We supply air components to builders of workholding fixtures. They want a pneumatic swing clamp cylinder whose arm turns clear for loading, then comes over the work and presses it down.

1. Three sizes, of 25, 32 and 40 mm bore; 1,500 of each a year.
2. On the way down, the arm turns 90 degrees clockwise, seen from above. It then moves straight down for at least 8 mm on the smallest size and 10 mm on the others. Speed is 100 mm/s.
3. Pull at 5 bar, before friction: 189, 302 and 528 N.
4. Supply is filtered air at 1 to 10 bar from the fixture's one 5/2 valve, with throttles and a pilot check valve. Proof pressure is 15 bar.
5. The contact point lies at least 30 mm from the cylinder's axis on the smallest and 35 mm on the others. Its height can be set over at least 10 mm and locked.
6. Air fittings are M5 on the smallest and Rc1/8 on the others. They share one side, which the arm never crosses.
7. Fixture plates have four screws on a square of 28, 34 or 40 mm: M5 right through, or M6 into the clamp, from either end.
8. The body fits within 48, 56 and 65 mm square. Height, arm up, is at most 160, 185 and 185 mm at any setting.
9. Customers' 4 mm round cylinder switches must detect both end positions.
10. One of each size together weighs at most 2.2 kg.
11. It works indoors among chips and oil mist. Seals can be changed at a bench.
12. Works cost is at most 55 euros, averaged over the sizes. Tooling for the whole range is at most 15,000 euros.
13. We are a medium-sized pneumatics maker with a general machine shop and assembly. Foundries, forges, extruders, moulders, sheet-metal shops, heat treaters, platers and seal merchants supply us.

The designer's answer:

## What the pull leaves for the rod

At 5 bar, 189 N needs 378 mm² of piston. In a 25 mm bore that leaves room for a 12 mm rod: π/4 × (25² − 12²) = 378. The same sum gives 16 mm for both larger bores, so these can share a rod and an arm, which saves set-ups.

The worst clamping load is at 10 bar: 378, 603 and 1,056 N. I set the reach at 35, 40 and 40 mm, which keeps the contact bolt's head, at both ends of the swing, about 8 mm outside the largest body's sides. The off-centre pull then bends the rod with 13, 24 and 42 N·m. On release the whole piston area pushes, with up to 1,257 N on the 40.

## Two motions from one valve

| Choice | Taken | Alternative | Why it loses |
|---|---|---|---|
| Swing | Fixed pin in a groove in the rod | Separate rotary drive | Needs its own air and sequencing; there is one valve |
| Grooves | One | Two, opposite | Leaves a 5 mm core in the 12 mm rod |
| Release | Air | Spring | Its force comes off the rated pull |
| Upper cover | Plug-in, held by a snap ring | Screwed in | Stops at a chance angle, but the pin must face its screw |
| Body | Extrusion | Die casting, or milling from solid | Three casting tools strain the tooling limit; solid bar wastes metal and time |

The arm swings in the first 12 mm of stroke on the 25 and 14 mm on the others. Straight strokes of 10 and 12 mm follow. A gentler helix would need more stroke, and each extra millimetre adds at least 2 mm of height: one in the body and one in exposed rod.

Where the pin bears, the helix leans about 34 degrees on the small rod and 40 on the large. Without friction, torque is pull × rod radius / tan(lean at the surface): 1.3, 2.3 and 4.0 N·m at 5 bar. At 100 mm/s the large arm must stop turning in about 0.036 s. With 0.18 kg taken at 40 mm, that needs about 0.11 N·m on average.

The groove runs 2 mm past the pin at both ends. The rubber bumpers stand 1.5 mm proud, so metal meets metal before the pin can stop the piston.

## Keeping the groove away from the seal

With the rod up, the groove must stay below the rod seal or it would leak and cut the lip. This calls for a tall boss. On the 25, the groove ends about 4 mm below the seal's recess; on the others, about 11 mm.

## One screw for the pin, the angle and the play

The pin sits in the rod cover, its head on a flat down the cover's side. A sealed set screw through the port side enters a conical seat in that head. It holds the pin, turns the cover into line and presses it against the far wall. Its axis is 0.3 mm above the pin's, so it also lifts the cover against the snap ring. The same flat carries air from the upper port to the piston.

With the arm blocked on the helix at 10 bar on release, the 40's pin sees about 1,960 N, and more where the helix runs out straight. Bending is 1,960 × 2.85 / 12.1 = 460 MPa, which hardened stainless 420 carries, as it yields at about 1,350 MPa. Where the lean has fallen to 10 degrees, bending is about 1,700 MPa, which it doesn't carry. Even on the helix, I estimate that the groove's flank starts to dent. The swing must be kept clear. This hazard stays open until the arm gets a joint that slips or the buyer agrees to guard the swing.

## Carrying the off-centre pull

A bronze bush in the boss and an acetal ring on the piston take the moment. On the 40 they stand 58 mm apart when clamping can start. The ring therefore carries 42,200 / 58 = 730 N, or 6.5 MPa over 40 × 2.8 mm.

The rod's weakest section is the neck round the arm screw. On the 40, 50 N·m on an M10 gives about 25 kN. Over 96 mm² that is 260 MPa, and bending adds about 145. Tempered 42CrMo4 yields at about 750 MPa. The arm, cut by its screw hole, sees 42,200 / 212 = 200 MPa; C45 yields at 305 MPa or more. Fatigue at the notches of rod and arm is still to be worked out before release.

## A body that needs little cutting

The extrusion brings the port rib, six switch slots and four cored corner holes. Aluminium is light and lets the piston magnet's field reach the switches. The thinnest wall between pressure and a slot is 2.15 mm on the 40. At proof, 1.5 × 21 / 2.15 = 15 MPa.

The ports face forward. The arm goes from the left to the back, so it never passes over the fittings.

## Materials and processes

| Piece | Material | Process | What it asks of the shape |
|---|---|---|---|
| Body | Aluminium 6063-T6 | Extruded, sawn, bored, honed, hard anodised | Constant section; cuts from the ends and front |
| Rod cover, end cover | Aluminium 6061-T6 | Turned, anodised; one flat milled on the rod cover | Round forms |
| Piston | Aluminium 6061-T6 | Turned, tapped, drilled | Open grooves |
| Magnet spacer | Brass C360 | Turned | Non-magnetic disc |
| Rod | 42CrMo4 | Turned, milled, induction hardened, ground, chromed | Groove open to a cutter |
| Guide pin | Stainless steel 420 | Turned, hardened, ground | Round nose |
| Set screw | 42CrMo4 | Turned, threaded, broached, blackened | Relief behind the thread |
| Arm | Steel C45 | Milled from flat bar, blackened | Straight faces; no forging die |
| Bumpers | NBR | Cut with a steel-rule die | Flat rings |

Bush, wiper, seals, O-rings, guide ring, magnet, retaining rings, washers, standard screws and nuts are bought. There are no cables; hoses and switches belong to the fixture.

## Assembly and bench service

1. Fit bush, seals and wiper to the rod cover.
2. Press the upper bumper into the spacer. Put spacer, magnet and piston on the rod, clamped by the piston's thread, then press in the lower bumper.
3. Grease the parts, pass the rod through the cover and insert the pin with the groove in view.
4. Lower this group into the body. Fit the snap ring, then the set screw at 1.5 N·m.
5. Close the base with its cover and circlip.
6. Fit the arm on the rod's square and tighten its screw while holding the arm. Add the bolt and lock nut.

For service, remove the arm, set screw and snap ring. Cover, rod and piston then draw out together.

## Check against the brief

- **Sizes and volume:** met; the processes suit 1,500 of each.
- **Motion:** met by geometry: 90 degrees, then 10, 12 and 12 mm straight. Running at 100 mm/s is to be tested.
- **Pull:** met, at 189, 302 and 528 N before friction. Friction may take a fifth.
- **Air:** starting at 1 bar and 15 bar proof are to be tested. I estimate that the 40's arm joint stays shut only to 14 bar, so proof must be done with the arm unloaded. The buyer has yet to accept that; otherwise the joint needs more preload.
- **Contact point:** met, at 35, 40 and 40 mm, with 12 mm of setting, locked by a nut.
- **Fittings:** met, on one side that the arm never crosses.
- **Fixing:** M6 is met, from either end. M5 isn't shown: 0.1 mm of play in the 5.1 mm holes must cover the errors of both body and plate. Tolerances must be set, and the buyer asked whether the plates can keep them. M6 screws must reach past a 7 mm counterbore.
- **Room:** met. Bodies are 40 × 42, 45 × 50.5 and 52 × 58.5 mm. Heights are 150, 184 and 184 mm with the bolt fully up, its head against the nut; 160, 185 and 185 are allowed.
- **Switches:** slots are provided; sensing is to be tested.
- **Mass:** estimated at 1.95 kg for the three; to be weighed.
- **Environment and service:** bench seal changes are met. Wiper life among chips is to be tested.
- **Cost and tooling:** not costed. Both sums, against 55 and 15,000 euros, need suppliers' quotes before release. Extrusion, shared 16 mm rod parts, bar-milled arms and die-cut bumpers serve them.

Two trade-offs remain. The arm has an estimated 0.5 to 0.7 degrees of play to each side while clamping. The clamp holds only while air pressure remains, so the fixture's check valve matters.

design.py (build123d, millimetres) builds the pieces and their assembly, and ends with product, the parts list, where each made piece names the folder of its shop programs. Its other words: bodies: what moves as one, the first standing still; joins: how the copies of a body hold; joints: a tree, each at 0 in the pose drawn; stops: copies that meet at the end of a range; followers: pushed along until they touch; order: each copy with the way it comes from, and how far; show: about six seconds of the product at work; stands: false if it is held, hung or bolted down; mounted: what a wall, door or bench holds; pushed: stays until it is moved on; part_of: the larger machine; carries: the load of its use; yearly: how many are made in a year; spec: the ratings, loads, sizes and flows of such a product; drives: what moves each axis; tools: tool points with their payload.

FILE: design.py
"""Pneumatic swing clamp cylinders of 25, 32 and 40 mm bore, released: rods out, arms swung clear.

Air at the upper port pulls the piston down. A fixed pin in the rod's groove turns the arm
90 degrees clockwise, then guides it straight down onto the work. The lower port releases.
"""

import math
from types import SimpleNamespace

from build123d import *


# Edges
EDGE = 0.3  # broken edge
CHAMFER = 0.5
LEAD_R, LEAD_Z = 0.4, 0.7  # 30 degree lead-in for seals and press fits
SQUARE_EDGE = 0.2  # an edge that lies against a retaining ring or a narrow step

# Body
RIB_FILLET = 1
CHANNEL_DEPTH, CHANNEL_MARGIN = 0.8, 3.2  # recess round each pair of switch slots
SLOT_D, SLOT_SINK, SLOT_LIP = 4.1, 2.1, 0.3
MOUNT_CORED, MOUNT_HOLE = 4, 5.1  # as extruded, and drilled true to the bore
MOUNT_THREAD, MOUNT_THREAD_DEPTH = 6, 17  # ISO 965 M6-6H at both ends; M5 passes through
MOUNT_CBORE, MOUNT_CBORE_DEPTH = 9, 7  # for ISO 4762 M5 heads
FEED_OFFSET = 1  # each feed hole lies this far inboard of its port
PORT_RUNOUT = 1.5  # drilled under the thread
SNAP_LAND, SNAP_GROOVE, SNAP_DEPTH = 1.3, 1.3, 0.5  # groove for the snap ring
SNAP_T, SNAP_GAP = 1.2, 4
PRY_NOTCH, PRY_REACH = 6, 2.5  # behind the boss, for a pick at the ends of a snap ring that has no eyes
BORE_LEAD_R, BORE_LEAD_Z = 0.4, 1.5  # 15 degree lead-in for the piston seal, below the side holes

# Covers
SEAT_PLAY, SPIGOT_PLAY = 0.12, 0.08  # on diameter, before anodising
CORD, GLAND_DEPTH, GLAND_WIDTH = 1.5, 1.2, 2  # static O-rings, squeezed 20 %
END_FLANGE, END_PAD, PAD_MARGIN = 4, 1, 1
COVER_LIFT = 0.3  # the set screw lifts the rod cover off its step, against the snap ring
GLAND_LAND = 1.7  # the spigot is whole for this much above and below its O-ring
COVER_FLAT = 3  # one flat down the spigot is the air way and the seat of the guide pin's head
ROD_GAP = 0.5  # cover to rod, on diameter
SEAL_SECTION = 3  # radial room of wiper and rod seal
WIPER_SEAT, WIPER_LIP, WIPER_GRIP = 3, 1, 0.1  # grips are interference on diameter
ROD_SEAL_DEPTH, ROD_SEAL_GROOVE, ROD_SEAL_T = 5, 4.5, 4  # the groove's top lies this far under the boss's
BUSH_DEPTH, BUSH_WALL, BUSH_RELIEF, BUSH_GRIP = 12, 1, 0.3, 0.04
BOSS_CHAMFER = 1

# Cam and guide pin
SWING = 90
GROOVE_CORNER = 1.25  # between the flat floor and the upright flanks
GROOVE_LIP, GROOVE_FLARE = 0.7, 1  # the flanks end this far under the rod's crown, in a 45 degree break
GROOVE_OVERRUN = 2  # along the rod: more than a bumper can give, so the pin never stops the piston
GROOVE_EASE = 0.1  # each flank falls back by this times the sine of the lean: the helix runs free, and only the straight guide is close
GROOVE_SECTIONS = 32
PIN_PLAY, NOSE_PLAY = 0.02, 0.08  # in the rod cover, and between the flanks of the straight guide
NOSE_CLEAR, NOSE_CORNER = 0.3, 1  # off the groove's floor
PIN_HEAD, PIN_HEAD_T, PIN_CONE = 7, 2.3, 4.8  # the head has a 90 degree seat for the set screw

# Set screw: sealed head, fine thread and 90 degree point
SCREW_HEAD, SCREW_SOCKET = 6, 2.5
SCREW_HEAD_L, SCREW_PLAY, SCREW_TIP = 3.3, 0.04, 1.5
SCREW_CORD, SCREW_GLAND, SCREW_GLAND_WIDTH, SCREW_LAND = 1, 4.5, 1.5, 1  # its O-ring is squeezed 25 % and crosses no thread
SCREW_RELIEF, SCREW_RELIEF_WIDTH, SOCKET_DEPTH, SOCKET_PILOT = 4.2, 0.9, 2.5, 3.2
SCREW_OFFSET = 0.3  # its axis lies above the pin's by more than the heights can stray, so its point always lifts
SCREW_RESERVE = 0.35  # free travel under its head
REAM_STOCK, REAM_RUNOUT = 0.2, 0.5  # drilled under the reamed seat
DRILL_CONE = math.tan(math.radians(31))

# Rod and piston
ROD_PLAY = 0.07  # before 20 microns of chrome
STUB_L, STUB_FILLET, STUB_THREAD_L, STUB_PITCH = 15, 0.5, 11, 1
ROD_THREAD_DEPTH, ROD_DRILL_DEPTH = 23, 27.5
ROD_RELIEF_DEPTH, ROD_RELIEF_PLAY = 8, 0.2  # the thread starts this deep, so that the arm's screw has a length to stretch
FLATS_RAMP = 30  # degrees: the flats run out gently, for the rod seal's lip to climb
PISTON_H, PISTON_HUB, PISTON_PLAY, PISTON_GROOVE, PISTON_RELIEF = 11, 3.5, 0.4, 3, 1
SPANNER_HOLE, SPANNER_DEPTH = 2.5, 3
PISTON_SEAL_Z, PISTON_SEAL_DEPTH, PISTON_SEAL_T = 2, 3.5, 2.4
PISTON_SEAL_SQUEEZE = 0.3  # light, for a low breakaway pressure
GUIDE_RING_Z, GUIDE_RING_WALL, GUIDE_RING_T, GUIDE_RING_PLAY, GUIDE_RING_GAP = 6.5, 1.5, 2.8, 0.06, 1.5
SPACER_T, SPACER_PLAY, STUB_PLAY = 3, 0.6, 0.1
MAGNET_GAP, MAGNET_WIDTH, MAGNET_PLAY = 0.5, 5, 0.2
BUMPER_T, BUMPER_SEAT, BUMPER_GRIP, BUMPER_BARB = 2.5, 1, 0.6, 0.2  # its recess widens toward the floor
LIP_PRESS = 0.25  # a sealing lip stands this far into what it presses on

# Arm
ARM_CORNER, ARM_EDGE = 1, 0.4
SEAT_CORNER, FLATS_PLAY, FLATS_CLEAR = 3, 0.1, 0.5  # square seat on the rod
CAP_SCREW_L = 25
BOLT, BOLT_AF, BOLT_HEAD, NUT_H = 6, 10, 4, 5.2  # ISO 4017 and ISO 4032 M6
BOLT_UP = 7  # the bolt is set by hand up to 7 higher or 5 lower; beyond that it screws right out

# ISO 261 M5 and M6, ISO 7-1 Rc1/8; depth and feed hole where they are ports
M5 = SimpleNamespace(name="M5", d=5, pitch=0.8, core=4.2, depth=5, feed=2)
M5_FINE = SimpleNamespace(name="M5x0.5", d=5, pitch=0.5, core=4.5)
M6 = SimpleNamespace(name="M6", d=6, pitch=1, core=5)
RC18 = SimpleNamespace(name="Rc1/8", d=9.73, pitch=0.907, core=8.4, depth=8, feed=3)  # seals in the thread; its 1:16 taper is drawn plain

# What goes with a rod size. The 32 and 40 mm bores share the 16 mm rod, its arm and all heights.
ROD_12 = dict(
    length=77, port=M5, lower_port_z=7.5, upper_port_z=69, screw_z=60, boss=23, boss_h=23, rod=12, rod_out=25,
    arm_w=16, arm_h=16, arm_tip_h=13, arm_slope_l=30, arm_back=9, arm_nose=7, reach=35, bolt_l=30, bolt_drop=21,
    cap_screw=8, cap_pitch=1.25, cap_head=13, cap_socket=6, cap_cbore=13.5,
    flats=11, arm_seat=3.5, cap_hole=8.5, washer_bore=8.4, washer_t=0.8,
    swing_stroke=12, clamp_stroke=10, seat_depth=7, stub=8, bush_l=20, bumper=20,
    pin=4, groove_depth=3.5, set_screw_l=10,
)
ROD_16 = dict(
    length=82, port=RC18, lower_port_z=9, upper_port_z=71, screw_z=61.5, boss=30, boss_h=31, rod=16, rod_out=31,
    arm_w=20, arm_h=19, arm_tip_h=15, arm_slope_l=38, arm_back=11, arm_nose=10, reach=40, bolt_l=45, bolt_drop=32,
    cap_screw=10, cap_pitch=1.5, cap_head=16, cap_socket=8, cap_cbore=17,
    flats=14, arm_seat=4, cap_hole=10.5, washer_bore=10.5, washer_t=1,
    swing_stroke=14, clamp_stroke=12, seat_depth=8, stub=10, bush_l=25, bumper=25,
    pin=5, groove_depth=4, set_screw_l=12.5,
)


def clamp_size(**row):
    """A row of the size table with what follows from it. Heights (_z) are above the base, released."""
    s = SimpleNamespace(**row)
    s.stroke = s.swing_stroke + s.clamp_stroke
    s.end_cover_z = s.seat_depth - END_FLANGE
    s.piston_z = s.seat_depth + END_PAD + BUMPER_T - BUMPER_SEAT + s.stroke
    s.spacer_z = s.piston_z + PISTON_H + PISTON_HUB
    s.shoulder_z = s.spacer_z + SPACER_T - BUMPER_SEAT
    s.rod_z = s.shoulder_z - STUB_L
    s.cover_z = s.shoulder_z + BUMPER_T
    s.step_z = s.cover_z - COVER_LIFT
    s.snap_z = s.length - SNAP_LAND - SNAP_T
    s.gland_z = s.snap_z - GLAND_LAND - GLAND_WIDTH / 2
    s.flat_z = s.gland_z - GLAND_WIDTH / 2 - GLAND_LAND
    s.pin_z = s.screw_z - SCREW_OFFSET
    s.boss_z = s.length + s.boss_h
    s.bush_z = s.boss_z - BUSH_DEPTH - s.bush_l
    s.arm_z = s.boss_z + s.rod_out
    s.rod_l = s.arm_z + s.arm_seat - s.rod_z
    s.cbore_depth = s.cap_screw + s.washer_t
    s.washer_z = s.arm_z + s.arm_h - s.cbore_depth
    s.bolt_z = s.arm_z - s.bolt_drop
    s.magnet_bore = s.bore - 2 * (MAGNET_GAP + MAGNET_WIDTH)
    s.spanner = (s.stub + s.bore) / 2 - PISTON_SEAL_DEPTH  # between the piston's two spanner holes
    s.groove_floor = s.rod / 2 - s.groove_depth  # from the rod's axis, as are the next six
    s.groove_lip = s.rod / 2 - GROOVE_LIP
    s.pin_tip = s.groove_floor + NOSE_CLEAR
    s.cover_flat = s.seat / 2 - COVER_FLAT
    s.pin_end = s.cover_flat + PIN_HEAD_T
    s.screw_tip = s.pin_end - (PIN_CONE - SCREW_TIP) / 2 + SCREW_OFFSET
    s.screw_end = s.screw_tip + s.set_screw_l
    s.screw_seat_depth = s.rib - s.screw_end + SCREW_HEAD_L + SCREW_RESERVE
    return s


# seat: the covers' counterbore. clip_*: DIN 472 circlip for that bore, and its groove. snap_*: the rod cover's ring. at: where the unit stands.
BORE_25 = clamp_size(**ROD_12, bore=25, side=40, holes=28, rib=22, rib_top=10, rib_foot=14, slots=11, seat=27, at=(43, -143), snap_w=1.75,
                     clip_t=1.2, clip_groove=1.3, clip_d=28.4, clip_back=2.9, clip_lug=4.7, clip_eye=2, snap_eye=None)
BORE_32 = clamp_size(**ROD_16, bore=32, side=45, holes=34, rib=28, rib_top=15, rib_foot=18, slots=13, seat=34, at=(0, 0), snap_w=1.75,
                     clip_t=1.5, clip_groove=1.6, clip_d=35.7, clip_back=3.3, clip_lug=5.4, clip_eye=2.5, snap_eye=None)
BORE_40 = clamp_size(**ROD_16, bore=40, side=52, holes=40, rib=32.5, rib_top=16, rib_foot=21, slots=16, seat=42, at=(147, -28), snap_w=3.5,
                     clip_t=1.75, clip_groove=1.85, clip_d=44.5, clip_back=4.1, clip_lug=5.9, clip_eye=2.5, snap_eye=1.5)
SIZES = (BORE_25, BORE_32, BORE_40)

# Ratings. At 5 bar the pistons pull with 189, 302 and 528 N; bush, guide ring and seals take about a fifth of it.
RATED_BAR, MOST_BAR, PROOF_BAR = 5, 10, 15
SPEED = 100  # mm a second

STANDING = (Align.CENTER, Align.CENTER, Align.MIN)
HANGING = (Align.CENTER, Align.CENTER, Align.MAX)


def half_section(*points):
    """The sketch of a round piece, from (radius, height) corners."""
    with BuildSketch(Plane.XZ) as sketch:
        Polygon(*points, align=None)
    return sketch.sketch


def port_face(s, z):
    """A plane on the port rib at that height, looking out."""
    return Plane(origin=(0, -s.rib, z), x_dir=(1, 0, 0), z_dir=(0, -1, 0))


# ---------------------------------------------------------------- made pieces

def body_section(s):
    """The extrusion without its bore: port rib in front, two switch slots in each other side."""
    half, channel = s.side / 2, s.slots / 2 + CHANNEL_MARGIN
    with BuildSketch() as section:
        RectangleRounded(s.side, s.side, (s.side - s.holes) / 2)
        Polygon((-s.rib_foot / 2, -half), (-s.rib_top / 2, -s.rib), (s.rib_top / 2, -s.rib), (s.rib_foot / 2, -half), align=None)
        fillet([v for v in section.vertices() if v.Y < 0 and abs(v.X) < s.rib_foot / 2 + 0.1], RIB_FILLET)
        with PolarLocations(half, 3, angular_range=270):
            Polygon((0, -channel), (0, channel), (-CHANNEL_DEPTH, channel - CHANNEL_DEPTH), (-CHANNEL_DEPTH, CHANNEL_DEPTH - channel),
                    align=None, mode=Mode.SUBTRACT)
            with Locations((-SLOT_SINK, -s.slots / 2), (-SLOT_SINK, s.slots / 2)):
                Circle(SLOT_D / 2, mode=Mode.SUBTRACT)
        lips = [v for v in section.vertices() if abs(max(abs(v.X), v.Y) - half + CHANNEL_DEPTH) < 0.01
                and min(abs(v.X), abs(v.Y)) < (s.slots + SLOT_D) / 2]
        fillet(lips, SLOT_LIP)
        with GridLocations(s.holes, s.holes, 2, 2):
            Circle(MOUNT_CORED / 2, mode=Mode.SUBTRACT)
    return section.sketch


def make_body(s):
    bore, seat, clip, snap = s.bore / 2, s.seat / 2, s.clip_d / 2, s.seat / 2 + SNAP_DEPTH
    clip_z, land_z, groove_z = s.end_cover_z - s.clip_groove, s.length - SNAP_LAND, s.length - SNAP_LAND - SNAP_GROOVE
    with BuildPart() as body:
        extrude(body_section(s), s.length, dir=(0, 0, 1))
        # Honed bore, with a cover seat and a ring groove at each end. The upper side holes open into the seat, clear of the piston seal going in
        # Each groove's inner wall, which carries no load, has a 30 degree lead-in for the cover's O-ring
        revolve(half_section(
            (0, 0), (seat + LEAD_R, 0), (seat, LEAD_Z), (seat, clip_z), (clip, clip_z), (clip, s.end_cover_z),
            (seat + EDGE, s.end_cover_z), (seat, s.end_cover_z + CHAMFER),
            (seat, s.seat_depth), (bore + EDGE, s.seat_depth), (bore, s.seat_depth + EDGE),
            (bore, s.step_z - BORE_LEAD_Z), (bore + BORE_LEAD_R, s.step_z), (seat, s.step_z),
            (seat, groove_z - CHAMFER), (seat + EDGE, groove_z), (snap, groove_z), (snap, land_z), (seat, land_z),
            (seat, s.length - LEAD_Z), (seat + LEAD_R, s.length), (0, s.length)), Axis.Z, mode=Mode.SUBTRACT)
        if not s.snap_eye:
            with Locations((0, seat + PRY_REACH - PRY_NOTCH / 2, groove_z)):
                Cylinder(PRY_NOTCH / 2, s.length - groove_z, align=STANDING, mode=Mode.SUBTRACT)
        # Mounting holes
        with GridLocations(s.holes, s.holes, 2, 2):
            Hole(MOUNT_HOLE / 2)
        for end in (Plane.XY.offset(s.length), Plane(origin=(0, 0, 0), x_dir=(1, 0, 0), z_dir=(0, 0, -1))):
            with Locations(end), GridLocations(s.holes, s.holes, 2, 2):
                Cone(MOUNT_CBORE / 2, MOUNT_CBORE / 2 + EDGE, EDGE, align=HANGING, mode=Mode.SUBTRACT)
                Cylinder(MOUNT_CBORE / 2, MOUNT_CBORE_DEPTH, align=HANGING, mode=Mode.SUBTRACT)
                Cylinder(MOUNT_THREAD / 2, MOUNT_THREAD_DEPTH, align=HANGING, mode=Mode.SUBTRACT)
        # Ports and their feed holes
        for z, offset in ((s.lower_port_z, FEED_OFFSET), (s.upper_port_z, -FEED_OFFSET)):
            with Locations(port_face(s, z)):
                Cone(s.port.d / 2, s.port.d / 2 + EDGE, EDGE, align=HANGING, mode=Mode.SUBTRACT)
                Cylinder(s.port.d / 2, s.port.depth, align=HANGING, mode=Mode.SUBTRACT)
                Cylinder(s.port.core / 2, s.port.depth + PORT_RUNOUT, align=HANGING, mode=Mode.SUBTRACT)
            with Locations(port_face(s, z + offset)):
                Cylinder(s.port.feed / 2, s.rib, align=HANGING, mode=Mode.SUBTRACT)
        # Set screw's thread, and the reamed seat of its head
        with Locations(port_face(s, s.screw_z)):
            Cone(SCREW_HEAD / 2, SCREW_HEAD / 2 + EDGE, EDGE * math.sqrt(3), align=HANGING, mode=Mode.SUBTRACT)
            Cylinder(SCREW_HEAD / 2, s.screw_seat_depth, align=HANGING, mode=Mode.SUBTRACT)
            Cylinder((SCREW_HEAD - REAM_STOCK) / 2, s.screw_seat_depth + REAM_RUNOUT, align=HANGING, mode=Mode.SUBTRACT)
            Cylinder(M5_FINE.d / 2, s.rib, align=HANGING, mode=Mode.SUBTRACT)
    return body.part


def make_rod_cover(s):
    """Spigot and boss in one; z = 0 is the face that stops the piston."""
    spigot, boss = (s.seat - SPIGOT_PLAY) / 2, s.boss / 2
    flat, snap, gland, top, bush = (z - s.cover_z for z in (s.flat_z, s.snap_z, s.gland_z, s.boss_z, s.bush_z))
    clear, seal, bush_seat = (s.rod + ROD_GAP) / 2, s.rod / 2 + SEAL_SECTION, s.rod / 2 + BUSH_WALL
    relief = bush_seat + BUSH_RELIEF / 2
    with BuildPart() as cover:
        revolve(half_section(
            (0, 0), (spigot - EDGE, 0), (spigot, EDGE), (spigot, snap - SQUARE_EDGE), (spigot - SQUARE_EDGE, snap), (boss, snap),
            (boss, top - BOSS_CHAMFER), (boss - BOSS_CHAMFER, top), (0, top)), Axis.Z)
        # O-ring groove and flat
        with BuildSketch(Plane.XZ):
            with Locations((s.seat / 2 - GLAND_DEPTH, gland)):
                Rectangle(GLAND_DEPTH, GLAND_WIDTH, align=(Align.MIN, Align.CENTER))
        revolve(axis=Axis.Z, mode=Mode.SUBTRACT)
        with Locations((0, -s.cover_flat - COVER_FLAT / 2)):
            Box(s.seat, COVER_FLAT, flat, align=STANDING, mode=Mode.SUBTRACT)
        # Bush seat, rod seal groove and wiper seat
        revolve(half_section(
            (0, 0), (relief + CHAMFER, 0), (relief, CHAMFER), (relief, bush - CHAMFER), (bush_seat, bush),
            (bush_seat, top - BUSH_DEPTH), (clear, top - BUSH_DEPTH),
            (clear, top - ROD_SEAL_DEPTH - ROD_SEAL_GROOVE), (seal, top - ROD_SEAL_DEPTH - ROD_SEAL_GROOVE),
            (seal, top - ROD_SEAL_DEPTH), (clear, top - ROD_SEAL_DEPTH),
            (clear, top - WIPER_SEAT), (seal, top - WIPER_SEAT), (seal, top - EDGE), (seal + EDGE, top), (0, top)), Axis.Z, mode=Mode.SUBTRACT)
        # Guide pin's seat
        with Locations(Plane.XZ.offset(s.cover_flat)), Locations((0, s.pin_z - s.cover_z)):
            Cone(s.pin / 2, s.pin / 2 + EDGE, EDGE, align=HANGING, mode=Mode.SUBTRACT)
            Cylinder(s.pin / 2, s.cover_flat, align=HANGING, mode=Mode.SUBTRACT)
    return cover.part


def cam_track(s, travel):
    """Where the pin stands on the rod after that much of the stroke: degrees from +x, and the track's lean from the axis in radians.

    Unrolled, the track is a slanted line through the released place of the pin, tangent to an arc that ends upright at the end of the swing.
    """
    radius, blend, rest = s.rod / 2, s.pin, max(s.swing_stroke - travel, 0)
    run = math.radians(SWING) * radius - blend
    slant = math.atan2(run, s.swing_stroke) + math.asin(blend / math.hypot(run, s.swing_stroke))
    lean = min(slant, math.asin(min(rest / blend, 1)))
    aside = blend * (1 - math.cos(lean)) + (rest - blend * math.sin(lean)) * math.tan(lean)
    return -math.degrees(aside / radius), lean


def groove_plane(s, travel):
    """The plane across the groove there: its origin on the rod's axis, x along the pin, z along the middle of the flanks."""
    angle, lean = cam_track(s, travel)
    flank = (s.groove_floor + GROOVE_CORNER + s.groove_lip) / 2
    return Plane(origin=(0, 0, s.pin_z - s.rod_z + travel), x_dir=Vector(1, 0, 0).rotate(Axis.Z, angle),
                 z_dir=Vector(0, math.tan(lean) * flank / (s.rod / 2), 1).rotate(Axis.Z, angle))


def groove_ease(s, travel):
    return GROOVE_EASE * math.sin(cam_track(s, travel)[1])


def groove_section(s, travel, half=False):
    """The face across the groove there: flat floor, round corners, upright flanks and broken lips."""
    flank, top = s.pin / 2 + groove_ease(s, travel), s.groove_lip + GROOVE_FLARE
    side = [(s.groove_floor, flank), (s.groove_lip, flank), (top, flank + GROOVE_FLARE)]
    other = [(top, 0), (s.groove_floor, 0)] if half else [(x, -y) for x, y in reversed(side)]
    with BuildSketch() as section:
        Polygon(*reversed(side + other), align=None)
        fillet([v for v in section.vertices().group_by(Axis.X)[0] if abs(v.Y) > GROOVE_CORNER], GROOVE_CORNER)
    return groove_plane(s, travel) * section.face()


def make_rod(s):
    """z = 0 is the piston end; the arm points along -x."""
    radius, stub, screw = (s.rod - ROD_PLAY) / 2, s.stub / 2, s.cap_screw / 2
    core, relief = screw - s.cap_pitch / 2, screw + ROD_RELIEF_PLAY / 2
    flat, flat_z = (s.flats - FLATS_PLAY) / 2, s.rod_l - s.arm_seat - FLATS_CLEAR
    helix = [groove_section(s, (s.swing_stroke + GROOVE_OVERRUN) * k / GROOVE_SECTIONS - GROOVE_OVERRUN) for k in range(GROOVE_SECTIONS + 1)]
    ends = [(groove_section(s, travel, half=True), groove_plane(s, travel), way) for travel, way in ((-GROOVE_OVERRUN, -1), (s.stroke + GROOVE_OVERRUN, 1))]
    with BuildPart() as rod:
        revolve(half_section(
            (0, 0), (stub - LEAD_Z, 0), (stub, LEAD_Z), (stub, STUB_L), (radius - EDGE, STUB_L), (radius, STUB_L + EDGE),
            (radius, s.rod_l - LEAD_Z), (radius - LEAD_R, s.rod_l), (0, s.rod_l)), Axis.Z)
        fillet(rod.edges().filter_by(GeomType.CIRCLE).filter_by_position(Axis.Z, STUB_L, STUB_L).sort_by(SortBy.RADIUS)[0], STUB_FILLET)
        # Tapped end and four flats for the arm
        revolve(half_section(
            (0, s.rod_l), (relief + SQUARE_EDGE, s.rod_l), (relief, s.rod_l - SQUARE_EDGE), (relief, s.rod_l - ROD_RELIEF_DEPTH),
            (screw, s.rod_l - ROD_RELIEF_DEPTH - DRILL_CONE * (relief - screw)), (screw, s.rod_l - ROD_THREAD_DEPTH),
            (core, s.rod_l - ROD_THREAD_DEPTH), (core, s.rod_l - ROD_DRILL_DEPTH),
            (0, s.rod_l - ROD_DRILL_DEPTH - DRILL_CONE * core)), Axis.Z, mode=Mode.SUBTRACT)
        for angle in range(0, 360, 90):
            with BuildSketch(Plane.XZ.rotated((0, 0, angle))):
                Polygon((flat, s.rod_l), (flat, flat_z), (s.rod, flat_z - (s.rod - flat) / math.tan(math.radians(FLATS_RAMP))), (s.rod, s.rod_l), align=None)
            extrude(amount=s.rod / 2, both=True, mode=Mode.SUBTRACT)
        # Cam groove: helix and blend, straight guide and two round ends
        loft(helix, mode=Mode.SUBTRACT)
        extrude(helix[-1], s.clamp_stroke + GROOVE_OVERRUN, dir=(0, 0, 1), mode=Mode.SUBTRACT)
        for half, plane, way in ends:
            revolve(half, Axis(plane.origin, way * plane.x_dir), 180, mode=Mode.SUBTRACT)
    return rod.part


def make_guide_pin(s):
    # z = 0 is the tip. The round nose bears on the groove's flanks. The head lies on the rod cover's flat, which sets the depth,
    # and stands free there for pliers once the cover is out
    nose, shank, head = (s.pin - NOSE_PLAY) / 2, (s.pin - PIN_PLAY) / 2, PIN_HEAD / 2
    step, shoulder, end = (r - s.pin_tip for r in (s.rod / 2, s.cover_flat, s.pin_end))
    with BuildPart() as pin:
        revolve(half_section(
            (0, 0), (nose, 0), (nose, step), (shank, step + CHAMFER), (shank, shoulder), (head, shoulder),
            (head, end - SQUARE_EDGE), (head - SQUARE_EDGE, end), (PIN_CONE / 2, end), (0, end - PIN_CONE / 2)), Axis.Z)
        rims = pin.edges().filter_by(GeomType.CIRCLE)
        fillet(rims.sort_by(Axis.Z)[0], NOSE_CORNER)
        fillet(rims.filter_by_position(Axis.Z, shoulder - 0.01, shoulder + 0.01).sort_by(SortBy.RADIUS)[0], SQUARE_EDGE)
    return pin.part


def make_set_screw(s):
    # z = 0 is the socket's face. Its point presses the pin onto its seat, turns the rod cover into line, and clamps it
    # against the far wall and up against the snap ring, which so takes the air's thrust
    head, gland, relief, shank, tip = (d / 2 for d in (SCREW_HEAD - SCREW_PLAY, SCREW_GLAND, SCREW_RELIEF, M5_FINE.d, SCREW_TIP))
    gland_z, thread_z = -SCREW_LAND - SCREW_GLAND_WIDTH, -SCREW_HEAD_L - SCREW_RELIEF_WIDTH
    with BuildPart() as screw:
        revolve(half_section(
            (0, -s.set_screw_l), (tip, -s.set_screw_l), (shank, shank - tip - s.set_screw_l), (shank, thread_z), (relief, thread_z),
            (relief, -SCREW_HEAD_L), (head - SQUARE_EDGE, -SCREW_HEAD_L), (head, SQUARE_EDGE - SCREW_HEAD_L),
            (head, gland_z), (gland, gland_z), (gland, -SCREW_LAND), (head, -SCREW_LAND), (head, -EDGE), (head - EDGE, 0),
            (SCREW_SOCKET / 2, 0), (SCREW_SOCKET / 2, -SOCKET_PILOT), (0, -SOCKET_PILOT - DRILL_CONE * SCREW_SOCKET / 2)), Axis.Z)
        with BuildSketch():
            RegularPolygon(SCREW_SOCKET / 2, 6, major_radius=False)
        extrude(amount=-SOCKET_DEPTH, mode=Mode.SUBTRACT)
    return screw.part


def make_piston(s):
    # Its hub carries the magnet. Screwed onto the rod with thread locker, it clamps the spacer on the rod's shoulder
    outside, hub, top = (s.bore - PISTON_PLAY) / 2, (s.magnet_bore - MAGNET_PLAY) / 2, PISTON_H + PISTON_HUB
    with BuildPart() as piston:
        revolve(half_section(
            (0, 0), (outside - CHAMFER, 0), (outside, CHAMFER), (outside, PISTON_H - CHAMFER), (outside - CHAMFER, PISTON_H),
            (hub, PISTON_H), (hub, top - EDGE), (hub - EDGE, top), (0, top)), Axis.Z)
        with BuildSketch(Plane.XZ):
            for depth, z in ((PISTON_SEAL_DEPTH, PISTON_SEAL_Z), (GUIDE_RING_WALL, GUIDE_RING_Z)):
                with Locations((s.bore / 2 - depth, z)):
                    Rectangle(depth, PISTON_GROOVE, align=(Align.MIN, Align.MIN))
        revolve(axis=Axis.Z, mode=Mode.SUBTRACT)
        # Bumper recess, thread, and O-ring gland with a 30 degree lead-in
        recess, stub, relief, gland = s.bumper / 2, s.stub / 2, (s.stub + STUB_PLAY) / 2, s.stub / 2 + GLAND_DEPTH
        floor = top - GLAND_WIDTH
        revolve(half_section(
            (0, 0), (recess + EDGE, 0), (recess, EDGE), (recess + BUMPER_BARB, BUMPER_SEAT), (stub, BUMPER_SEAT),
            (stub, floor - PISTON_RELIEF), (relief, floor - PISTON_RELIEF), (relief, floor),
            (gland, floor), (gland, top - CHAMFER), (gland + EDGE, top), (0, top)), Axis.Z, mode=Mode.SUBTRACT)
        # Holes for a pin spanner
        with PolarLocations(s.spanner / 2, 2):
            Cylinder(SPANNER_HOLE / 2, BUMPER_SEAT + SPANNER_DEPTH, align=STANDING, mode=Mode.SUBTRACT)
    return piston.part


def make_magnet_spacer(s):
    # Shuts the magnet in and carries the upper bumper
    outside, hole, recess, floor = (s.bore - SPACER_PLAY) / 2, (s.stub + STUB_PLAY) / 2, s.bumper / 2, SPACER_T - BUMPER_SEAT
    with BuildPart() as spacer:
        revolve(half_section(
            (hole, 0), (outside - EDGE, 0), (outside, EDGE), (outside, SPACER_T - EDGE), (outside - EDGE, SPACER_T),
            (recess + EDGE, SPACER_T), (recess, SPACER_T - EDGE), (recess + BUMPER_BARB, floor),
            (hole + CHAMFER, floor), (hole, floor - CHAMFER)), Axis.Z)
    return spacer.part


def make_end_cover(s):
    # The pad stops the piston clear of the feed hole
    flange, pad = (s.seat - SEAT_PLAY) / 2, s.bumper / 2 + PAD_MARGIN
    with BuildPart() as cover:
        Cylinder(flange, END_FLANGE, align=STANDING)
        chamfer(cover.edges().filter_by(GeomType.CIRCLE), SQUARE_EDGE)
        with Locations((0, 0, END_FLANGE)):
            Cylinder(pad, END_PAD, align=STANDING)
        chamfer(cover.edges().sort_by(Axis.Z)[-1], EDGE)
        with BuildSketch(Plane.XZ):
            with Locations((s.seat / 2 - GLAND_DEPTH, END_FLANGE / 2)):
                Rectangle(GLAND_DEPTH, GLAND_WIDTH, align=(Align.MIN, Align.CENTER))
        revolve(axis=Axis.Z, mode=Mode.SUBTRACT)
    return cover.part


def make_bumper(s):
    # Cushions one end of the stroke
    with BuildPart() as bumper:
        Cylinder((s.bumper + BUMPER_GRIP) / 2, BUMPER_T, align=STANDING)
        Hole(s.rod / 2)
    return bumper.part


def make_arm(s):
    """The origin is on the rod's axis, in the underside."""
    tip = -s.reach - s.arm_nose
    with BuildPart() as arm:
        with BuildSketch(Plane.XZ):
            Polygon((tip, 0), (s.arm_back, 0), (s.arm_back, s.arm_h), (tip + s.arm_slope_l, s.arm_h), (tip, s.arm_tip_h), align=None)
        extrude(amount=s.arm_w / 2, both=True)
        chamfer(arm.edges().filter_by(Axis.Z), ARM_CORNER)
        crease = [e for e in arm.edges().filter_by(Axis.Y) if tip < e.center().X < 0 and e.length == s.arm_w]
        chamfer(arm.edges() - arm.edges().filter_by(Axis.Z) - crease, ARM_EDGE)
        # Square seat for the rod
        with BuildSketch():
            RectangleRounded(s.flats, s.flats, SEAT_CORNER)
        extrude(amount=s.arm_seat, mode=Mode.SUBTRACT)
        chamfer(arm.faces().sort_by(Axis.Z)[0].inner_wires()[0].edges(), ARM_EDGE)
        # Cap screw and clamp bolt
        with Locations((0, 0, s.arm_h)):
            CounterBoreHole(s.cap_hole / 2, s.cap_cbore / 2, s.cbore_depth)
            Cone(s.cap_cbore / 2, s.cap_cbore / 2 + EDGE, EDGE, align=HANGING, mode=Mode.SUBTRACT)
        with Locations((-s.reach, 0, 0)):
            Hole(BOLT / 2)
            Cone(BOLT / 2 + EDGE, BOLT / 2, EDGE, align=STANDING, mode=Mode.SUBTRACT)
    return arm.part


# ---------------------------------------------------------------- bought pieces

def make_ring(bore, outside, height):
    with BuildPart() as ring:
        Cylinder(outside / 2, height, align=STANDING)
        Hole(bore / 2)
    return ring.part


def make_o_ring(bore, cord):
    with BuildPart() as ring:
        Torus((bore + cord) / 2, cord / 2)
    return ring.part


def make_bush(s):
    """ISO 3547 wrapped bronze bush, before pressing. Its seat closes it by 0.03, which leaves over 0.04 on the chromed rod."""
    bore = (s.rod + BUSH_GRIP) / 2
    with BuildPart() as bush:
        Cylinder(bore + BUSH_WALL, s.bush_l, align=STANDING)
        Hole(bore)
        chamfer(bush.edges().filter_by(GeomType.CIRCLE), EDGE)
    return bush.part


def make_wiper(s):
    rod, case = s.rod / 2, (s.rod + WIPER_GRIP) / 2 + SEAL_SECTION
    with BuildPart() as wiper:
        revolve(half_section(
            (rod + 1, 0), (case - EDGE, 0), (case, EDGE), (case, WIPER_SEAT), (rod + 1.5, WIPER_SEAT), (rod + 0.6, WIPER_SEAT + WIPER_LIP),
            (rod - LIP_PRESS, WIPER_SEAT + WIPER_LIP), (rod + 1, WIPER_SEAT / 2)), Axis.Z)
    return wiper.part


def make_rod_seal(s):
    """U-cup, its lips toward the pressure below."""
    inner, outer, mid = s.rod / 2, s.rod / 2 + SEAL_SECTION, s.rod / 2 + SEAL_SECTION / 2
    with BuildPart() as seal:
        revolve(half_section(
            (inner - LIP_PRESS, CHAMFER), (inner + 0.6, 0), (mid, ROD_SEAL_T / 2), (outer - 0.6, 0), (outer + LIP_PRESS, CHAMFER),
            (outer - 0.1, ROD_SEAL_T), (inner + 0.1, ROD_SEAL_T)), Axis.Z)
    return seal.part


def make_piston_seal(s):
    """Compact double-acting seal of oval section; z = 0 is its middle."""
    with BuildPart() as seal:
        with BuildSketch(Plane.XZ), Locations(((s.bore - PISTON_SEAL_DEPTH) / 2, 0)):
            SlotOverall(PISTON_SEAL_DEPTH + PISTON_SEAL_SQUEEZE, PISTON_SEAL_T)
        revolve(axis=Axis.Z)
    return seal.part


def make_guide_ring(s):
    """Split, open toward +y."""
    with BuildPart() as ring:
        with BuildSketch():
            Circle((s.bore - GUIDE_RING_PLAY) / 2)
            Circle(s.bore / 2 - GUIDE_RING_WALL, mode=Mode.SUBTRACT)
            Rectangle(GUIDE_RING_GAP, s.bore, align=(Align.CENTER, Align.MIN), mode=Mode.SUBTRACT)
        extrude(amount=GUIDE_RING_T)
    return ring.part


def make_snap_ring(s):
    """Open toward +y. Its ends have eyes for pliers where the boss leaves room; else they are bevelled, for a pick to get behind."""
    outside, end = s.seat / 2 + SNAP_DEPTH, SNAP_GAP / 2
    inside = outside - s.snap_w
    with BuildPart() as ring:
        with BuildSketch():
            Circle(outside)
            Circle(inside, mode=Mode.SUBTRACT)
            Rectangle(SNAP_GAP, outside, align=(Align.CENTER, Align.MIN), mode=Mode.SUBTRACT)
            if s.snap_eye:
                x = end + s.snap_eye
                y = math.sqrt((inside + s.snap_eye) ** 2 - x ** 2)
                with Locations((-x, y), (x, y)):
                    Circle(s.snap_eye / 2, mode=Mode.SUBTRACT)
            else:
                Polygon((end, inside), (end + s.snap_w, outside), (-end - s.snap_w, outside), (-end, inside), align=None, mode=Mode.SUBTRACT)
        extrude(amount=SNAP_T)
    return ring.part


def make_circlip(s):
    """DIN 472, as it lies in its groove."""
    radius, taper, gap = s.clip_d / 2, s.clip_back / 4, s.seat / 5
    eye_x = (gap + s.clip_lug) / 2
    eye_y = math.sqrt((radius - 0.6 * s.clip_lug) ** 2 - eye_x ** 2)
    with BuildPart() as clip:
        with BuildSketch():
            Circle(radius)
            with Locations((0, taper)):
                Circle(radius - s.clip_back + taper, mode=Mode.SUBTRACT)
            with Locations((-eye_x, eye_y), (eye_x, eye_y)):
                Circle(0.45 * s.clip_lug)
                Circle(s.clip_eye / 2, mode=Mode.SUBTRACT)
            Rectangle(gap, s.clip_d, align=(Align.CENTER, Align.MIN), mode=Mode.SUBTRACT)
        extrude(amount=s.clip_t)
    return clip.part


def make_magnet(s):
    return make_ring(s.magnet_bore, s.bore - 2 * MAGNET_GAP, PISTON_HUB - MAGNET_PLAY)


def make_cap_screw(s):
    """ISO 4762."""
    with BuildPart() as screw:
        Cylinder(s.cap_head / 2, s.cap_screw, align=STANDING)
        chamfer(screw.edges().sort_by(Axis.Z)[-1], 0.09 * s.cap_screw)
        Cylinder(s.cap_screw / 2, CAP_SCREW_L, align=HANGING)
        chamfer(screw.edges().sort_by(Axis.Z)[0], 0.6)
        with BuildSketch(Plane.XY.offset(s.cap_screw)):
            RegularPolygon(s.cap_socket / 2, 6, major_radius=False)
        extrude(amount=-0.55 * s.cap_screw, mode=Mode.SUBTRACT)
    return screw.part


def hexagon(height):
    """An M6 head or nut, chamfered at both faces."""
    flat, corner, bevel = BOLT_AF / 2, BOLT_AF / math.sqrt(3), 0.62
    with BuildPart() as block:
        with BuildSketch():
            RegularPolygon(corner, 6)
        extrude(amount=height)
        revolve(half_section((0, 0), (flat - 0.05, 0), (corner + 0.05, bevel), (corner + 0.05, height - bevel), (flat - 0.05, height), (0, height)),
                Axis.Z, mode=Mode.INTERSECT)
    return block.part


def make_clamp_bolt(s):
    """ISO 4017."""
    with BuildPart() as bolt:
        add(hexagon(BOLT_HEAD))
        Cylinder(BOLT / 2, s.bolt_l, align=HANGING)
        chamfer(bolt.edges().sort_by(Axis.Z)[0], 0.6)
    return bolt.part


def make_lock_nut():
    """ISO 4032."""
    with BuildPart() as nut:
        add(hexagon(NUT_H))
        Hole(BOLT / 2)
    return nut.part


# ---------------------------------------------------------------- assembly

def places(s):
    """Where each piece of one unit stands."""
    def on_axis(z):
        return Location((*s.at, z))

    def in_front(distance, z):
        return Location((s.at[0], s.at[1] - distance, z), (90, 0, 0))

    return SimpleNamespace(
        body=on_axis(0),
        rod_cover=on_axis(s.cover_z),
        upper_o_ring=on_axis(s.gland_z),
        snap_ring=on_axis(s.snap_z),
        bush=on_axis(s.bush_z),
        rod_seal=on_axis(s.boss_z - ROD_SEAL_DEPTH - ROD_SEAL_T),
        wiper=on_axis(s.boss_z - WIPER_SEAT),
        guide_pin=in_front(s.pin_tip, s.pin_z),
        pin_o_ring=in_front(s.screw_end - SCREW_LAND - SCREW_GLAND_WIDTH / 2, s.screw_z),
        set_screw=in_front(s.screw_end, s.screw_z),
        end_cover=on_axis(s.end_cover_z),
        lower_o_ring=on_axis(s.end_cover_z + END_FLANGE / 2),
        circlip=on_axis(s.end_cover_z - s.clip_t),
        rod=on_axis(s.rod_z),
        upper_bumper=on_axis(s.shoulder_z),
        spacer=on_axis(s.spacer_z),
        magnet=on_axis(s.piston_z + PISTON_H),
        piston=on_axis(s.piston_z),
        piston_o_ring=on_axis(s.spacer_z - GLAND_WIDTH / 2),
        piston_seal=on_axis(s.piston_z + PISTON_SEAL_Z + PISTON_GROOVE / 2),
        guide_ring=on_axis(s.piston_z + GUIDE_RING_Z + (PISTON_GROOVE - GUIDE_RING_T) / 2),
        lower_bumper=on_axis(s.piston_z + BUMPER_SEAT - BUMPER_T),
        arm=on_axis(s.arm_z),
        washer=on_axis(s.washer_z),
        cap_screw=on_axis(s.washer_z + s.washer_t),
        clamp_bolt=Location((s.at[0] - s.reach, s.at[1], s.bolt_z + BOLT_HEAD), (180, 0, 0)),
        lock_nut=Location((s.at[0] - s.reach, s.at[1], s.arm_z - NUT_H)),
    )

if __name__ == "__main__":
    at_25, at_32, at_40 = (places(s) for s in SIZES)
    rod_16, arm_16, bumper_16, bumper_12 = make_rod(BORE_32), make_arm(BORE_32), make_bumper(BORE_32), make_bumper(BORE_25)
    bush_16, rod_seal_16, wiper_16 = make_bush(BORE_32), make_rod_seal(BORE_32), make_wiper(BORE_32)
    cap_screw_16, clamp_bolt_16, set_screw_16, lock_nut = make_cap_screw(BORE_32), make_clamp_bolt(BORE_32), make_set_screw(BORE_32), make_lock_nut()
    washer_12, washer_16 = (make_ring(s.washer_bore, s.cap_head, s.washer_t) for s in (BORE_25, BORE_32))
    piston_o_ring_12, piston_o_ring_16 = (make_o_ring(s.stub, CORD) for s in (BORE_25, BORE_32))
    cover_o_ring_25, cover_o_ring_32, cover_o_ring_40 = (make_o_ring(s.seat - 2 * CORD, CORD) for s in SIZES)
    pin_o_ring = make_o_ring(SCREW_GLAND, SCREW_CORD)

    assembly = Compound(children=[
        at_25.body * make_body(BORE_25),  # Body 25-1
        at_25.rod_cover * make_rod_cover(BORE_25),  # Rod cover 25-1
        at_25.upper_o_ring * cover_o_ring_25,  # Cover O-ring 25-1
        at_25.snap_ring * make_snap_ring(BORE_25),  # Snap ring 25-1
        at_25.bush * make_bush(BORE_25),  # Bush 12-1
        at_25.rod_seal * make_rod_seal(BORE_25),  # Rod seal 12-1
        at_25.wiper * make_wiper(BORE_25),  # Wiper 12-1
        at_25.guide_pin * make_guide_pin(BORE_25),  # Guide pin 25-1
        at_25.pin_o_ring * pin_o_ring,  # Pin O-ring-1
        at_25.set_screw * make_set_screw(BORE_25),  # Set screw 12-1
        at_25.end_cover * make_end_cover(BORE_25),  # End cover 25-1
        at_25.lower_o_ring * cover_o_ring_25,  # Cover O-ring 25-2
        at_25.circlip * make_circlip(BORE_25),  # Circlip 25-1
        at_25.rod * make_rod(BORE_25),  # Rod 12-1
        at_25.upper_bumper * bumper_12,  # Bumper 12-1
        at_25.spacer * make_magnet_spacer(BORE_25),  # Magnet spacer 25-1
        at_25.magnet * make_magnet(BORE_25),  # Ring magnet 25-1
        at_25.piston * make_piston(BORE_25),  # Piston 25-1
        at_25.piston_o_ring * piston_o_ring_12,  # Piston O-ring 12-1
        at_25.piston_seal * make_piston_seal(BORE_25),  # Piston seal 25-1
        at_25.guide_ring * make_guide_ring(BORE_25),  # Guide ring 25-1
        at_25.lower_bumper * bumper_12,  # Bumper 12-2
        at_25.arm * make_arm(BORE_25),  # Arm 12-1
        at_25.washer * washer_12,  # Spring washer 12-1
        at_25.cap_screw * make_cap_screw(BORE_25),  # Arm screw 12-1
        at_25.clamp_bolt * make_clamp_bolt(BORE_25),  # Clamp bolt 12-1
        at_25.lock_nut * lock_nut,  # Lock nut-1

        at_32.body * make_body(BORE_32),  # Body 32-1
        at_32.rod_cover * make_rod_cover(BORE_32),  # Rod cover 32-1
        at_32.upper_o_ring * cover_o_ring_32,  # Cover O-ring 32-1
        at_32.snap_ring * make_snap_ring(BORE_32),  # Snap ring 32-1
        at_32.bush * bush_16,  # Bush 16-1
        at_32.rod_seal * rod_seal_16,  # Rod seal 16-1
        at_32.wiper * wiper_16,  # Wiper 16-1
        at_32.guide_pin * make_guide_pin(BORE_32),  # Guide pin 32-1
        at_32.pin_o_ring * pin_o_ring,  # Pin O-ring-2
        at_32.set_screw * set_screw_16,  # Set screw 16-1
        at_32.end_cover * make_end_cover(BORE_32),  # End cover 32-1
        at_32.lower_o_ring * cover_o_ring_32,  # Cover O-ring 32-2
        at_32.circlip * make_circlip(BORE_32),  # Circlip 32-1
        at_32.rod * rod_16,  # Rod 16-1
        at_32.upper_bumper * bumper_16,  # Bumper 16-1
        at_32.spacer * make_magnet_spacer(BORE_32),  # Magnet spacer 32-1
        at_32.magnet * make_magnet(BORE_32),  # Ring magnet 32-1
        at_32.piston * make_piston(BORE_32),  # Piston 32-1
        at_32.piston_o_ring * piston_o_ring_16,  # Piston O-ring 16-1
        at_32.piston_seal * make_piston_seal(BORE_32),  # Piston seal 32-1
        at_32.guide_ring * make_guide_ring(BORE_32),  # Guide ring 32-1
        at_32.lower_bumper * bumper_16,  # Bumper 16-2
        at_32.arm * arm_16,  # Arm 16-1
        at_32.washer * washer_16,  # Spring washer 16-1
        at_32.cap_screw * cap_screw_16,  # Arm screw 16-1
        at_32.clamp_bolt * clamp_bolt_16,  # Clamp bolt 16-1
        at_32.lock_nut * lock_nut,  # Lock nut-2

        at_40.body * make_body(BORE_40),  # Body 40-1
        at_40.rod_cover * make_rod_cover(BORE_40),  # Rod cover 40-1
        at_40.upper_o_ring * cover_o_ring_40,  # Cover O-ring 40-1
        at_40.snap_ring * make_snap_ring(BORE_40),  # Snap ring 40-1
        at_40.bush * bush_16,  # Bush 16-2
        at_40.rod_seal * rod_seal_16,  # Rod seal 16-2
        at_40.wiper * wiper_16,  # Wiper 16-2
        at_40.guide_pin * make_guide_pin(BORE_40),  # Guide pin 40-1
        at_40.pin_o_ring * pin_o_ring,  # Pin O-ring-3
        at_40.set_screw * set_screw_16,  # Set screw 16-2
        at_40.end_cover * make_end_cover(BORE_40),  # End cover 40-1
        at_40.lower_o_ring * cover_o_ring_40,  # Cover O-ring 40-2
        at_40.circlip * make_circlip(BORE_40),  # Circlip 40-1
        at_40.rod * rod_16,  # Rod 16-2
        at_40.upper_bumper * bumper_16,  # Bumper 16-3
        at_40.spacer * make_magnet_spacer(BORE_40),  # Magnet spacer 40-1
        at_40.magnet * make_magnet(BORE_40),  # Ring magnet 40-1
        at_40.piston * make_piston(BORE_40),  # Piston 40-1
        at_40.piston_o_ring * piston_o_ring_16,  # Piston O-ring 16-2
        at_40.piston_seal * make_piston_seal(BORE_40),  # Piston seal 40-1
        at_40.guide_ring * make_guide_ring(BORE_40),  # Guide ring 40-1
        at_40.lower_bumper * bumper_16,  # Bumper 16-4
        at_40.arm * arm_16,  # Arm 16-2
        at_40.washer * washer_16,  # Spring washer 16-2
        at_40.cap_screw * cap_screw_16,  # Arm screw 16-2
        at_40.clamp_bolt * clamp_bolt_16,  # Clamp bolt 16-2
        at_40.lock_nut * lock_nut,  # Lock nut-3
    ])


# ---------------------------------------------------------------- product

def copies(s):
    """The names of one unit's copies. Pieces are named for their bore or for their rod."""
    unit = SIZES.index(s) + 1
    nth = [other.rod for other in SIZES[:unit]].count(s.rod)
    return SimpleNamespace(
        body=f"Body {s.bore}-1", rod_cover=f"Rod cover {s.bore}-1", end_cover=f"End cover {s.bore}-1", guide_pin=f"Guide pin {s.bore}-1",
        piston=f"Piston {s.bore}-1", spacer=f"Magnet spacer {s.bore}-1", magnet=f"Ring magnet {s.bore}-1",
        piston_seal=f"Piston seal {s.bore}-1", guide_ring=f"Guide ring {s.bore}-1", snap_ring=f"Snap ring {s.bore}-1", circlip=f"Circlip {s.bore}-1",
        upper_o_ring=f"Cover O-ring {s.bore}-1", lower_o_ring=f"Cover O-ring {s.bore}-2",
        rod=f"Rod {s.rod}-{nth}", arm=f"Arm {s.rod}-{nth}", bush=f"Bush {s.rod}-{nth}", rod_seal=f"Rod seal {s.rod}-{nth}", wiper=f"Wiper {s.rod}-{nth}",
        piston_o_ring=f"Piston O-ring {s.rod}-{nth}", washer=f"Spring washer {s.rod}-{nth}", cap_screw=f"Arm screw {s.rod}-{nth}",
        clamp_bolt=f"Clamp bolt {s.rod}-{nth}", upper_bumper=f"Bumper {s.rod}-{2 * nth - 1}", lower_bumper=f"Bumper {s.rod}-{2 * nth}",
        pin_o_ring=f"Pin O-ring-{unit}", set_screw=f"Set screw {s.rod}-{nth}", lock_nut=f"Lock nut-{unit}",
    )


def pull(s, bar):
    """Newtons on the rod side of the piston."""
    return round(math.pi / 4 * (s.bore ** 2 - s.rod ** 2) * bar / 10)


def thread(male, d, pitch, start, end):
    return {"male": male, "d": d, "pitch": pitch, "from": start, "to": end}


def pieces(s):
    nitrile = {"material": "rubber NBR", "finish": "black rubber"}
    spring_ring = {"material": "spring steel", "finish": "blackened steel", "flexible": True}
    seal_od, screw = s.rod + 2 * SEAL_SECTION, M5_FINE
    return {
        f"Body {s.bore}": {"folder": f"body_{s.bore}", "material": "aluminium 6063-T6", "finish": "aluminium",
                           "threads": [*(thread(False, s.port.d, s.port.pitch, [0, -s.rib, z], [0, s.port.depth - s.rib, z])
                                         for z in (s.lower_port_z, s.upper_port_z)),
                                       thread(False, screw.d, screw.pitch, [0, s.screw_seat_depth + REAM_RUNOUT - s.rib, s.screw_z], [0, -s.seat / 2, s.screw_z])]},
        f"Rod cover {s.bore}": {"folder": f"rod_cover_{s.bore}", "material": "aluminium 6061-T6", "finish": "aluminium"},
        f"End cover {s.bore}": {"folder": f"end_cover_{s.bore}", "material": "aluminium 6061-T6", "finish": "aluminium"},
        f"Guide pin {s.bore}": {"folder": f"guide_pin_{s.bore}", "material": "stainless steel 420", "finish": "stainless steel"},
        f"Set screw {s.rod}": {"folder": f"set_screw_{s.rod}", "material": "alloy steel 42CrMo4", "finish": "blackened steel",  # from quenched and tempered bar
                               "threads": [thread(True, screw.d, screw.pitch, [0, 0, -SCREW_HEAD_L - SCREW_RELIEF_WIDTH],
                                                  [0, 0, (screw.d - SCREW_TIP) / 2 - s.set_screw_l])]},
        f"Piston {s.bore}": {"folder": f"piston_{s.bore}", "material": "aluminium 6061-T6", "finish": "aluminium",
                             "threads": [thread(False, s.stub, STUB_PITCH, [0, 0, BUMPER_SEAT], [0, 0, PISTON_H + PISTON_HUB - GLAND_WIDTH - PISTON_RELIEF])]},
        f"Magnet spacer {s.bore}": {"folder": f"magnet_spacer_{s.bore}", "material": "brass C360", "finish": "brass"},
        f"Rod {s.rod}": {"folder": f"rod_{s.rod}", "material": "alloy steel 42CrMo4", "finish": "chrome",  # from quenched and tempered bar
                         "threads": [thread(True, s.stub, STUB_PITCH, [0, 0, 0], [0, 0, STUB_THREAD_L]),
                                     thread(False, s.cap_screw, s.cap_pitch, [0, 0, s.rod_l - ROD_RELIEF_DEPTH], [0, 0, s.rod_l - ROD_THREAD_DEPTH])]},
        f"Arm {s.rod}": {"folder": f"arm_{s.rod}", "material": "steel C45", "finish": "blackened steel",
                         "threads": [thread(False, BOLT, M6.pitch, [-s.reach, 0, 0], [-s.reach, 0, s.arm_h])]},
        f"Bumper {s.rod}": {"folder": f"bumper_{s.rod}", "material": "rubber NBR", "finish": "black rubber"},
        f"Bush {s.rod}": {"bought": f"wrapped bronze bush ISO 3547 {s.rod} x {s.rod + 2 * BUSH_WALL} x {s.bush_l}",
                          "material": "phosphor bronze", "finish": "bronze"},
        f"Wiper {s.rod}": {"bought": f"metal-cased NBR rod wiper {s.rod} x {seal_od} x {WIPER_SEAT + WIPER_LIP}", **nitrile},
        f"Rod seal {s.rod}": {"bought": f"NBR U-cup lip seal {s.rod} x {seal_od} x {ROD_SEAL_T}", **nitrile},
        f"Piston seal {s.bore}": {"bought": f"NBR compact piston seal {s.bore} x {s.bore - 2 * PISTON_SEAL_DEPTH:g} x {PISTON_SEAL_T}", **nitrile},
        f"Guide ring {s.bore}": {"bought": f"split acetal piston guide ring {s.bore} x {s.bore - 2 * GUIDE_RING_WALL:g} x {GUIDE_RING_T}",
                                 "material": "acetal (POM)", "finish": "white plastic", "flexible": True},
        f"Ring magnet {s.bore}": {"bought": f"bonded ferrite ring magnet {s.bore - 2 * MAGNET_GAP:g} x {s.magnet_bore:g} x {PISTON_HUB - MAGNET_PLAY:g}",
                                  "material": "ferrite", "finish": "dark grey plastic", "grams": round(s.bore / 6)},
        f"Snap ring {s.bore}": {"bought": f"internal snap ring with {'eyes' if s.snap_eye else 'bevelled ends'} for a {s.seat} bore, section {s.snap_w} x {SNAP_T}",
                                **spring_ring},
        f"Circlip {s.bore}": {"bought": f"internal circlip DIN 472 {s.seat} x {s.clip_t}", **spring_ring},
        f"Cover O-ring {s.bore}": {"bought": f"ORING {s.seat - 2 * CORD:g}x{CORD}", **nitrile},
        f"Piston O-ring {s.rod}": {"bought": f"ORING {s.stub}x{CORD}", **nitrile},
        "Pin O-ring": {"bought": f"ORING {SCREW_GLAND}x{SCREW_CORD}", **nitrile},  # seals the pin's set screw
        f"Spring washer {s.rod}": {"bought": f"serrated spring washer S{s.cap_screw}", "material": "spring steel", "finish": "blackened steel"},
        f"Arm screw {s.rod}": {"bought": f"ISO4762 M{s.cap_screw}x{CAP_SCREW_L}", "finish": "blackened steel"},  # class 12.9
        f"Clamp bolt {s.rod}": {"bought": f"ISO4017 M{BOLT}x{s.bolt_l}", "finish": "zinc steel"},
        "Lock nut": {"bought": f"ISO4032 M{BOLT}", "finish": "zinc steel"},
    }


def order(s):
    c, up, down, front = copies(s), [0, 0, 1], [0, 0, -1], [0, -1, 0]

    def put(copy, way=None, travel=0):
        return {"put": [copy], "from": way, "travel": travel} if way else {"put": [copy]}

    def group(name, *steps):
        return {"group": f"{name} {s.bore}", "steps": list(steps)}

    # Bore, bush, all seals, guide ring, groove and pin are greased for life with NLGI 2 lithium grease for pneumatics
    return [
        put(c.body, up, 10),
        group("cover", put(c.rod_cover), put(c.bush, down, 60),  # a mandrel then sizes the bush to H8, 0.01 over nominal at least
              put(c.rod_seal, up, 15), put(c.wiper, up, 10), put(c.upper_o_ring, down, 30)),
        group("spacer", put(c.spacer), put(c.upper_bumper, up, 10)),
        group("piston", put(c.piston), put(c.guide_ring, up, 10), put(c.piston_seal, down, 10), put(c.magnet, up, 10)),
        group("cartridge", put(c.rod), put(f"@spacer {s.bore}", down, 25),
              put(c.piston_o_ring, down, 20),  # it slips over the thread unsqueezed, onto the stub's plain neck
              put(f"@piston {s.bore}", down, 20), put(c.lower_bumper, down, 10),
              put(f"@cover {s.bore}", up, 100), put(c.guide_pin, front, 20)),  # the pin goes in with the groove in view
        put(f"@cartridge {s.bore}", up, 55),  # flat toward the port rib; the set screw's point takes up 5 degrees either way
        put(c.snap_ring, up, 75),  # through a tapered sleeve
        group("screw", put(c.set_screw), put(c.pin_o_ring, front, 10)),
        put(f"@screw {s.bore}", front, 15),  # to 1.5 N m
        group("end cover", put(c.end_cover), put(c.lower_o_ring, up, 10)),
        put(f"@end cover {s.bore}", down, 15),
        put(c.circlip, down, 10),
        put(c.arm, up, 10),
        put(c.washer, up, 15),
        put(c.cap_screw, up, 40),  # M8 to 20 N m, M10 to 50 N m, with the arm held so that the cam takes no torque
        group("bolt", put(c.clamp_bolt), put(c.lock_nut, up, 25)),
        put(f"@bolt {s.bore}", down, 20),
    ]


def joins(s):
    c = copies(s)
    return [
        [c.bush, c.rod_cover, "press"], [c.wiper, c.rod_cover, "press"], [c.upper_bumper, c.spacer, "press"], [c.lower_bumper, c.piston, "press"],
        [c.set_screw, c.body, "glue"], [c.piston, c.rod, "glue"], [c.cap_screw, c.rod, "glue"],  # thread locker that a hand tool undoes
    ]


def joints(s):
    c, bolt_at, turn = copies(s), [s.at[0] - s.reach, s.at[1], s.arm_z], 360 / M6.pitch
    return [
        {"name": f"stroke {s.bore}", "type": "slide", "on": "frame", "moves": f"piston rings {s.bore}", "at": [*s.at, s.piston_z], "axis": [0, 0, -1],
         "range": [0, s.stroke]},
        {"name": f"swing {s.bore}", "type": "hinge", "on": f"piston rings {s.bore}", "moves": f"rod {s.bore}", "at": [*s.at, s.piston_z], "axis": [0, 0, 1],
         "range": [-SWING, 0]},
        {"name": f"bolt {s.bore}", "type": "screw", "on": f"rod {s.bore}", "moves": f"bolt {s.bore}", "at": bolt_at, "axis": [0, 0, -1], "pitch": M6.pitch,
         "range": [-BOLT_UP * turn, (s.bolt_l + 2 * M6.pitch) * turn], "after": {f"nut {s.bore}": BOLT_UP * turn}, "holds_by": [c.lock_nut, c.arm],
         "comes_out": True},
        {"name": f"nut {s.bore}", "type": "screw", "on": f"bolt {s.bore}", "moves": f"nut {s.bore}", "at": bolt_at, "axis": [0, 0, -1], "pitch": M6.pitch,
         "range": [0, (s.bolt_drop - BOLT_HEAD - NUT_H) * turn], "holds_by": [c.lock_nut, c.arm]},
    ]


def bodies(s):
    c = copies(s)
    return {
        f"piston rings {s.bore}": [c.piston_seal, c.guide_ring],
        f"rod {s.bore}": [c.rod, c.spacer, c.magnet, c.piston, c.piston_o_ring, c.upper_bumper, c.lower_bumper, c.arm, c.washer, c.cap_screw],
        f"bolt {s.bore}": [c.clamp_bolt],
        f"nut {s.bore}": [c.lock_nut],
    }


def flows(s):
    """From each port to its side of the piston."""
    x, y = s.at
    rod_side = [x + (s.bore + s.bumper) / 4, y, s.cover_z - (BUMPER_T - BUMPER_SEAT) / 2]
    head_side = [x, y, s.piston_z - s.stroke / 2]
    return [{"of": "air", "bar": MOST_BAR, "in": [x, y - s.rib + s.port.depth / 2, z], "out": room}
            for z, room in ((s.upper_port_z, rod_side), (s.lower_port_z, head_side))]


UNITS = [(s, copies(s)) for s in SIZES]
RELEASED = {f"stroke {s.bore}": 0 for s in SIZES}
SWUNG_IN = {f"stroke {s.bore}": s.swing_stroke for s in SIZES}
CLAMPED = {f"stroke {s.bore}": s.stroke for s in SIZES}

product = {
    "name": "Pneumatic swing clamp cylinders, 25, 32 and 40 mm bore",
    "yearly": 1500,  # of each size
    "pieces": {name: piece for s in SIZES for name, piece in pieces(s).items()},
    "bodies": {"frame": [c.body for s, c in UNITS], **{name: members for s in SIZES for name, members in bodies(s).items()}},
    "joins": [join for s in SIZES for join in joins(s)],
    "joints": [joint for s in SIZES for joint in joints(s)],
    # The groove's two flanks turn the rod both ways. In the straight stroke the arm has under a degree of backlash to each side.
    "followers": [{"joint": f"swing {s.bore}", "between": [c.rod, c.guide_pin], "pushed": True} for s, c in UNITS],
    "stops": [{"joint": f"stroke {s.bore}", "at": at, "between": pair} for s, c in UNITS
              for at, pair in ((0, [c.upper_bumper, c.rod_cover]), (s.stroke, [c.lower_bumper, c.end_cover]))],
    # Supply: filtered air at 1 to 10 bar from the fixture's 5/2 valve, which with its throttles and pilot check valve is the stop circuit.
    # Upper port, the cover's flat, rod side: clamps. Lower port, head side: releases. No cable, board or switch is fitted.
    "drives": [{"joint": f"stroke {s.bore}", "by": [c.body, c.piston_seal], "rated": pull(s, RATED_BAR), "peak": pull(s, MOST_BAR), "speed": SPEED}
               for s, c in UNITS],
    "tools": [{"on": c.clamp_bolt, "at": [s.at[0] - s.reach, s.at[1], s.bolt_z], "payload_kg": 0} for s, c in UNITS],
    "carries": [{"on": [c.clamp_bolt], "newtons": pull(s, MOST_BAR), "way": [0, 0, 1]} for s, c in UNITS],
    "order": [step for s in SIZES for step in order(s)],
    "show": [
        {"move": SWUNG_IN, "seconds": 1.6, "steady": True},
        {"move": CLAMPED, "seconds": 0.9},
        {"move": CLAMPED, "seconds": 0.8},
        {"move": SWUNG_IN, "seconds": 0.9},
        {"move": RELEASED, "seconds": 1.6, "steady": True},
    ],
    "stands": False,
    "mounted": [c.body for s, c in UNITS],
    "part_of": "workholding fixture",
    "spec": {
        "grams": 1950,
        "mates": [[c.body, face] for s, c in UNITS for face in (s.port.name, f"holes {s.holes}")],
        "work": [{"drive": f"stroke {s.bore}", "by": "fluid", "out": f"swing {s.bore}", "travel": SWING, "rated": pull(s, RATED_BAR)} for s in SIZES],
        "loads": [{"in": c.body, "bar": PROOF_BAR} for s, c in UNITS],
        "flows": [flow for s in SIZES for flow in flows(s)],
    },
}
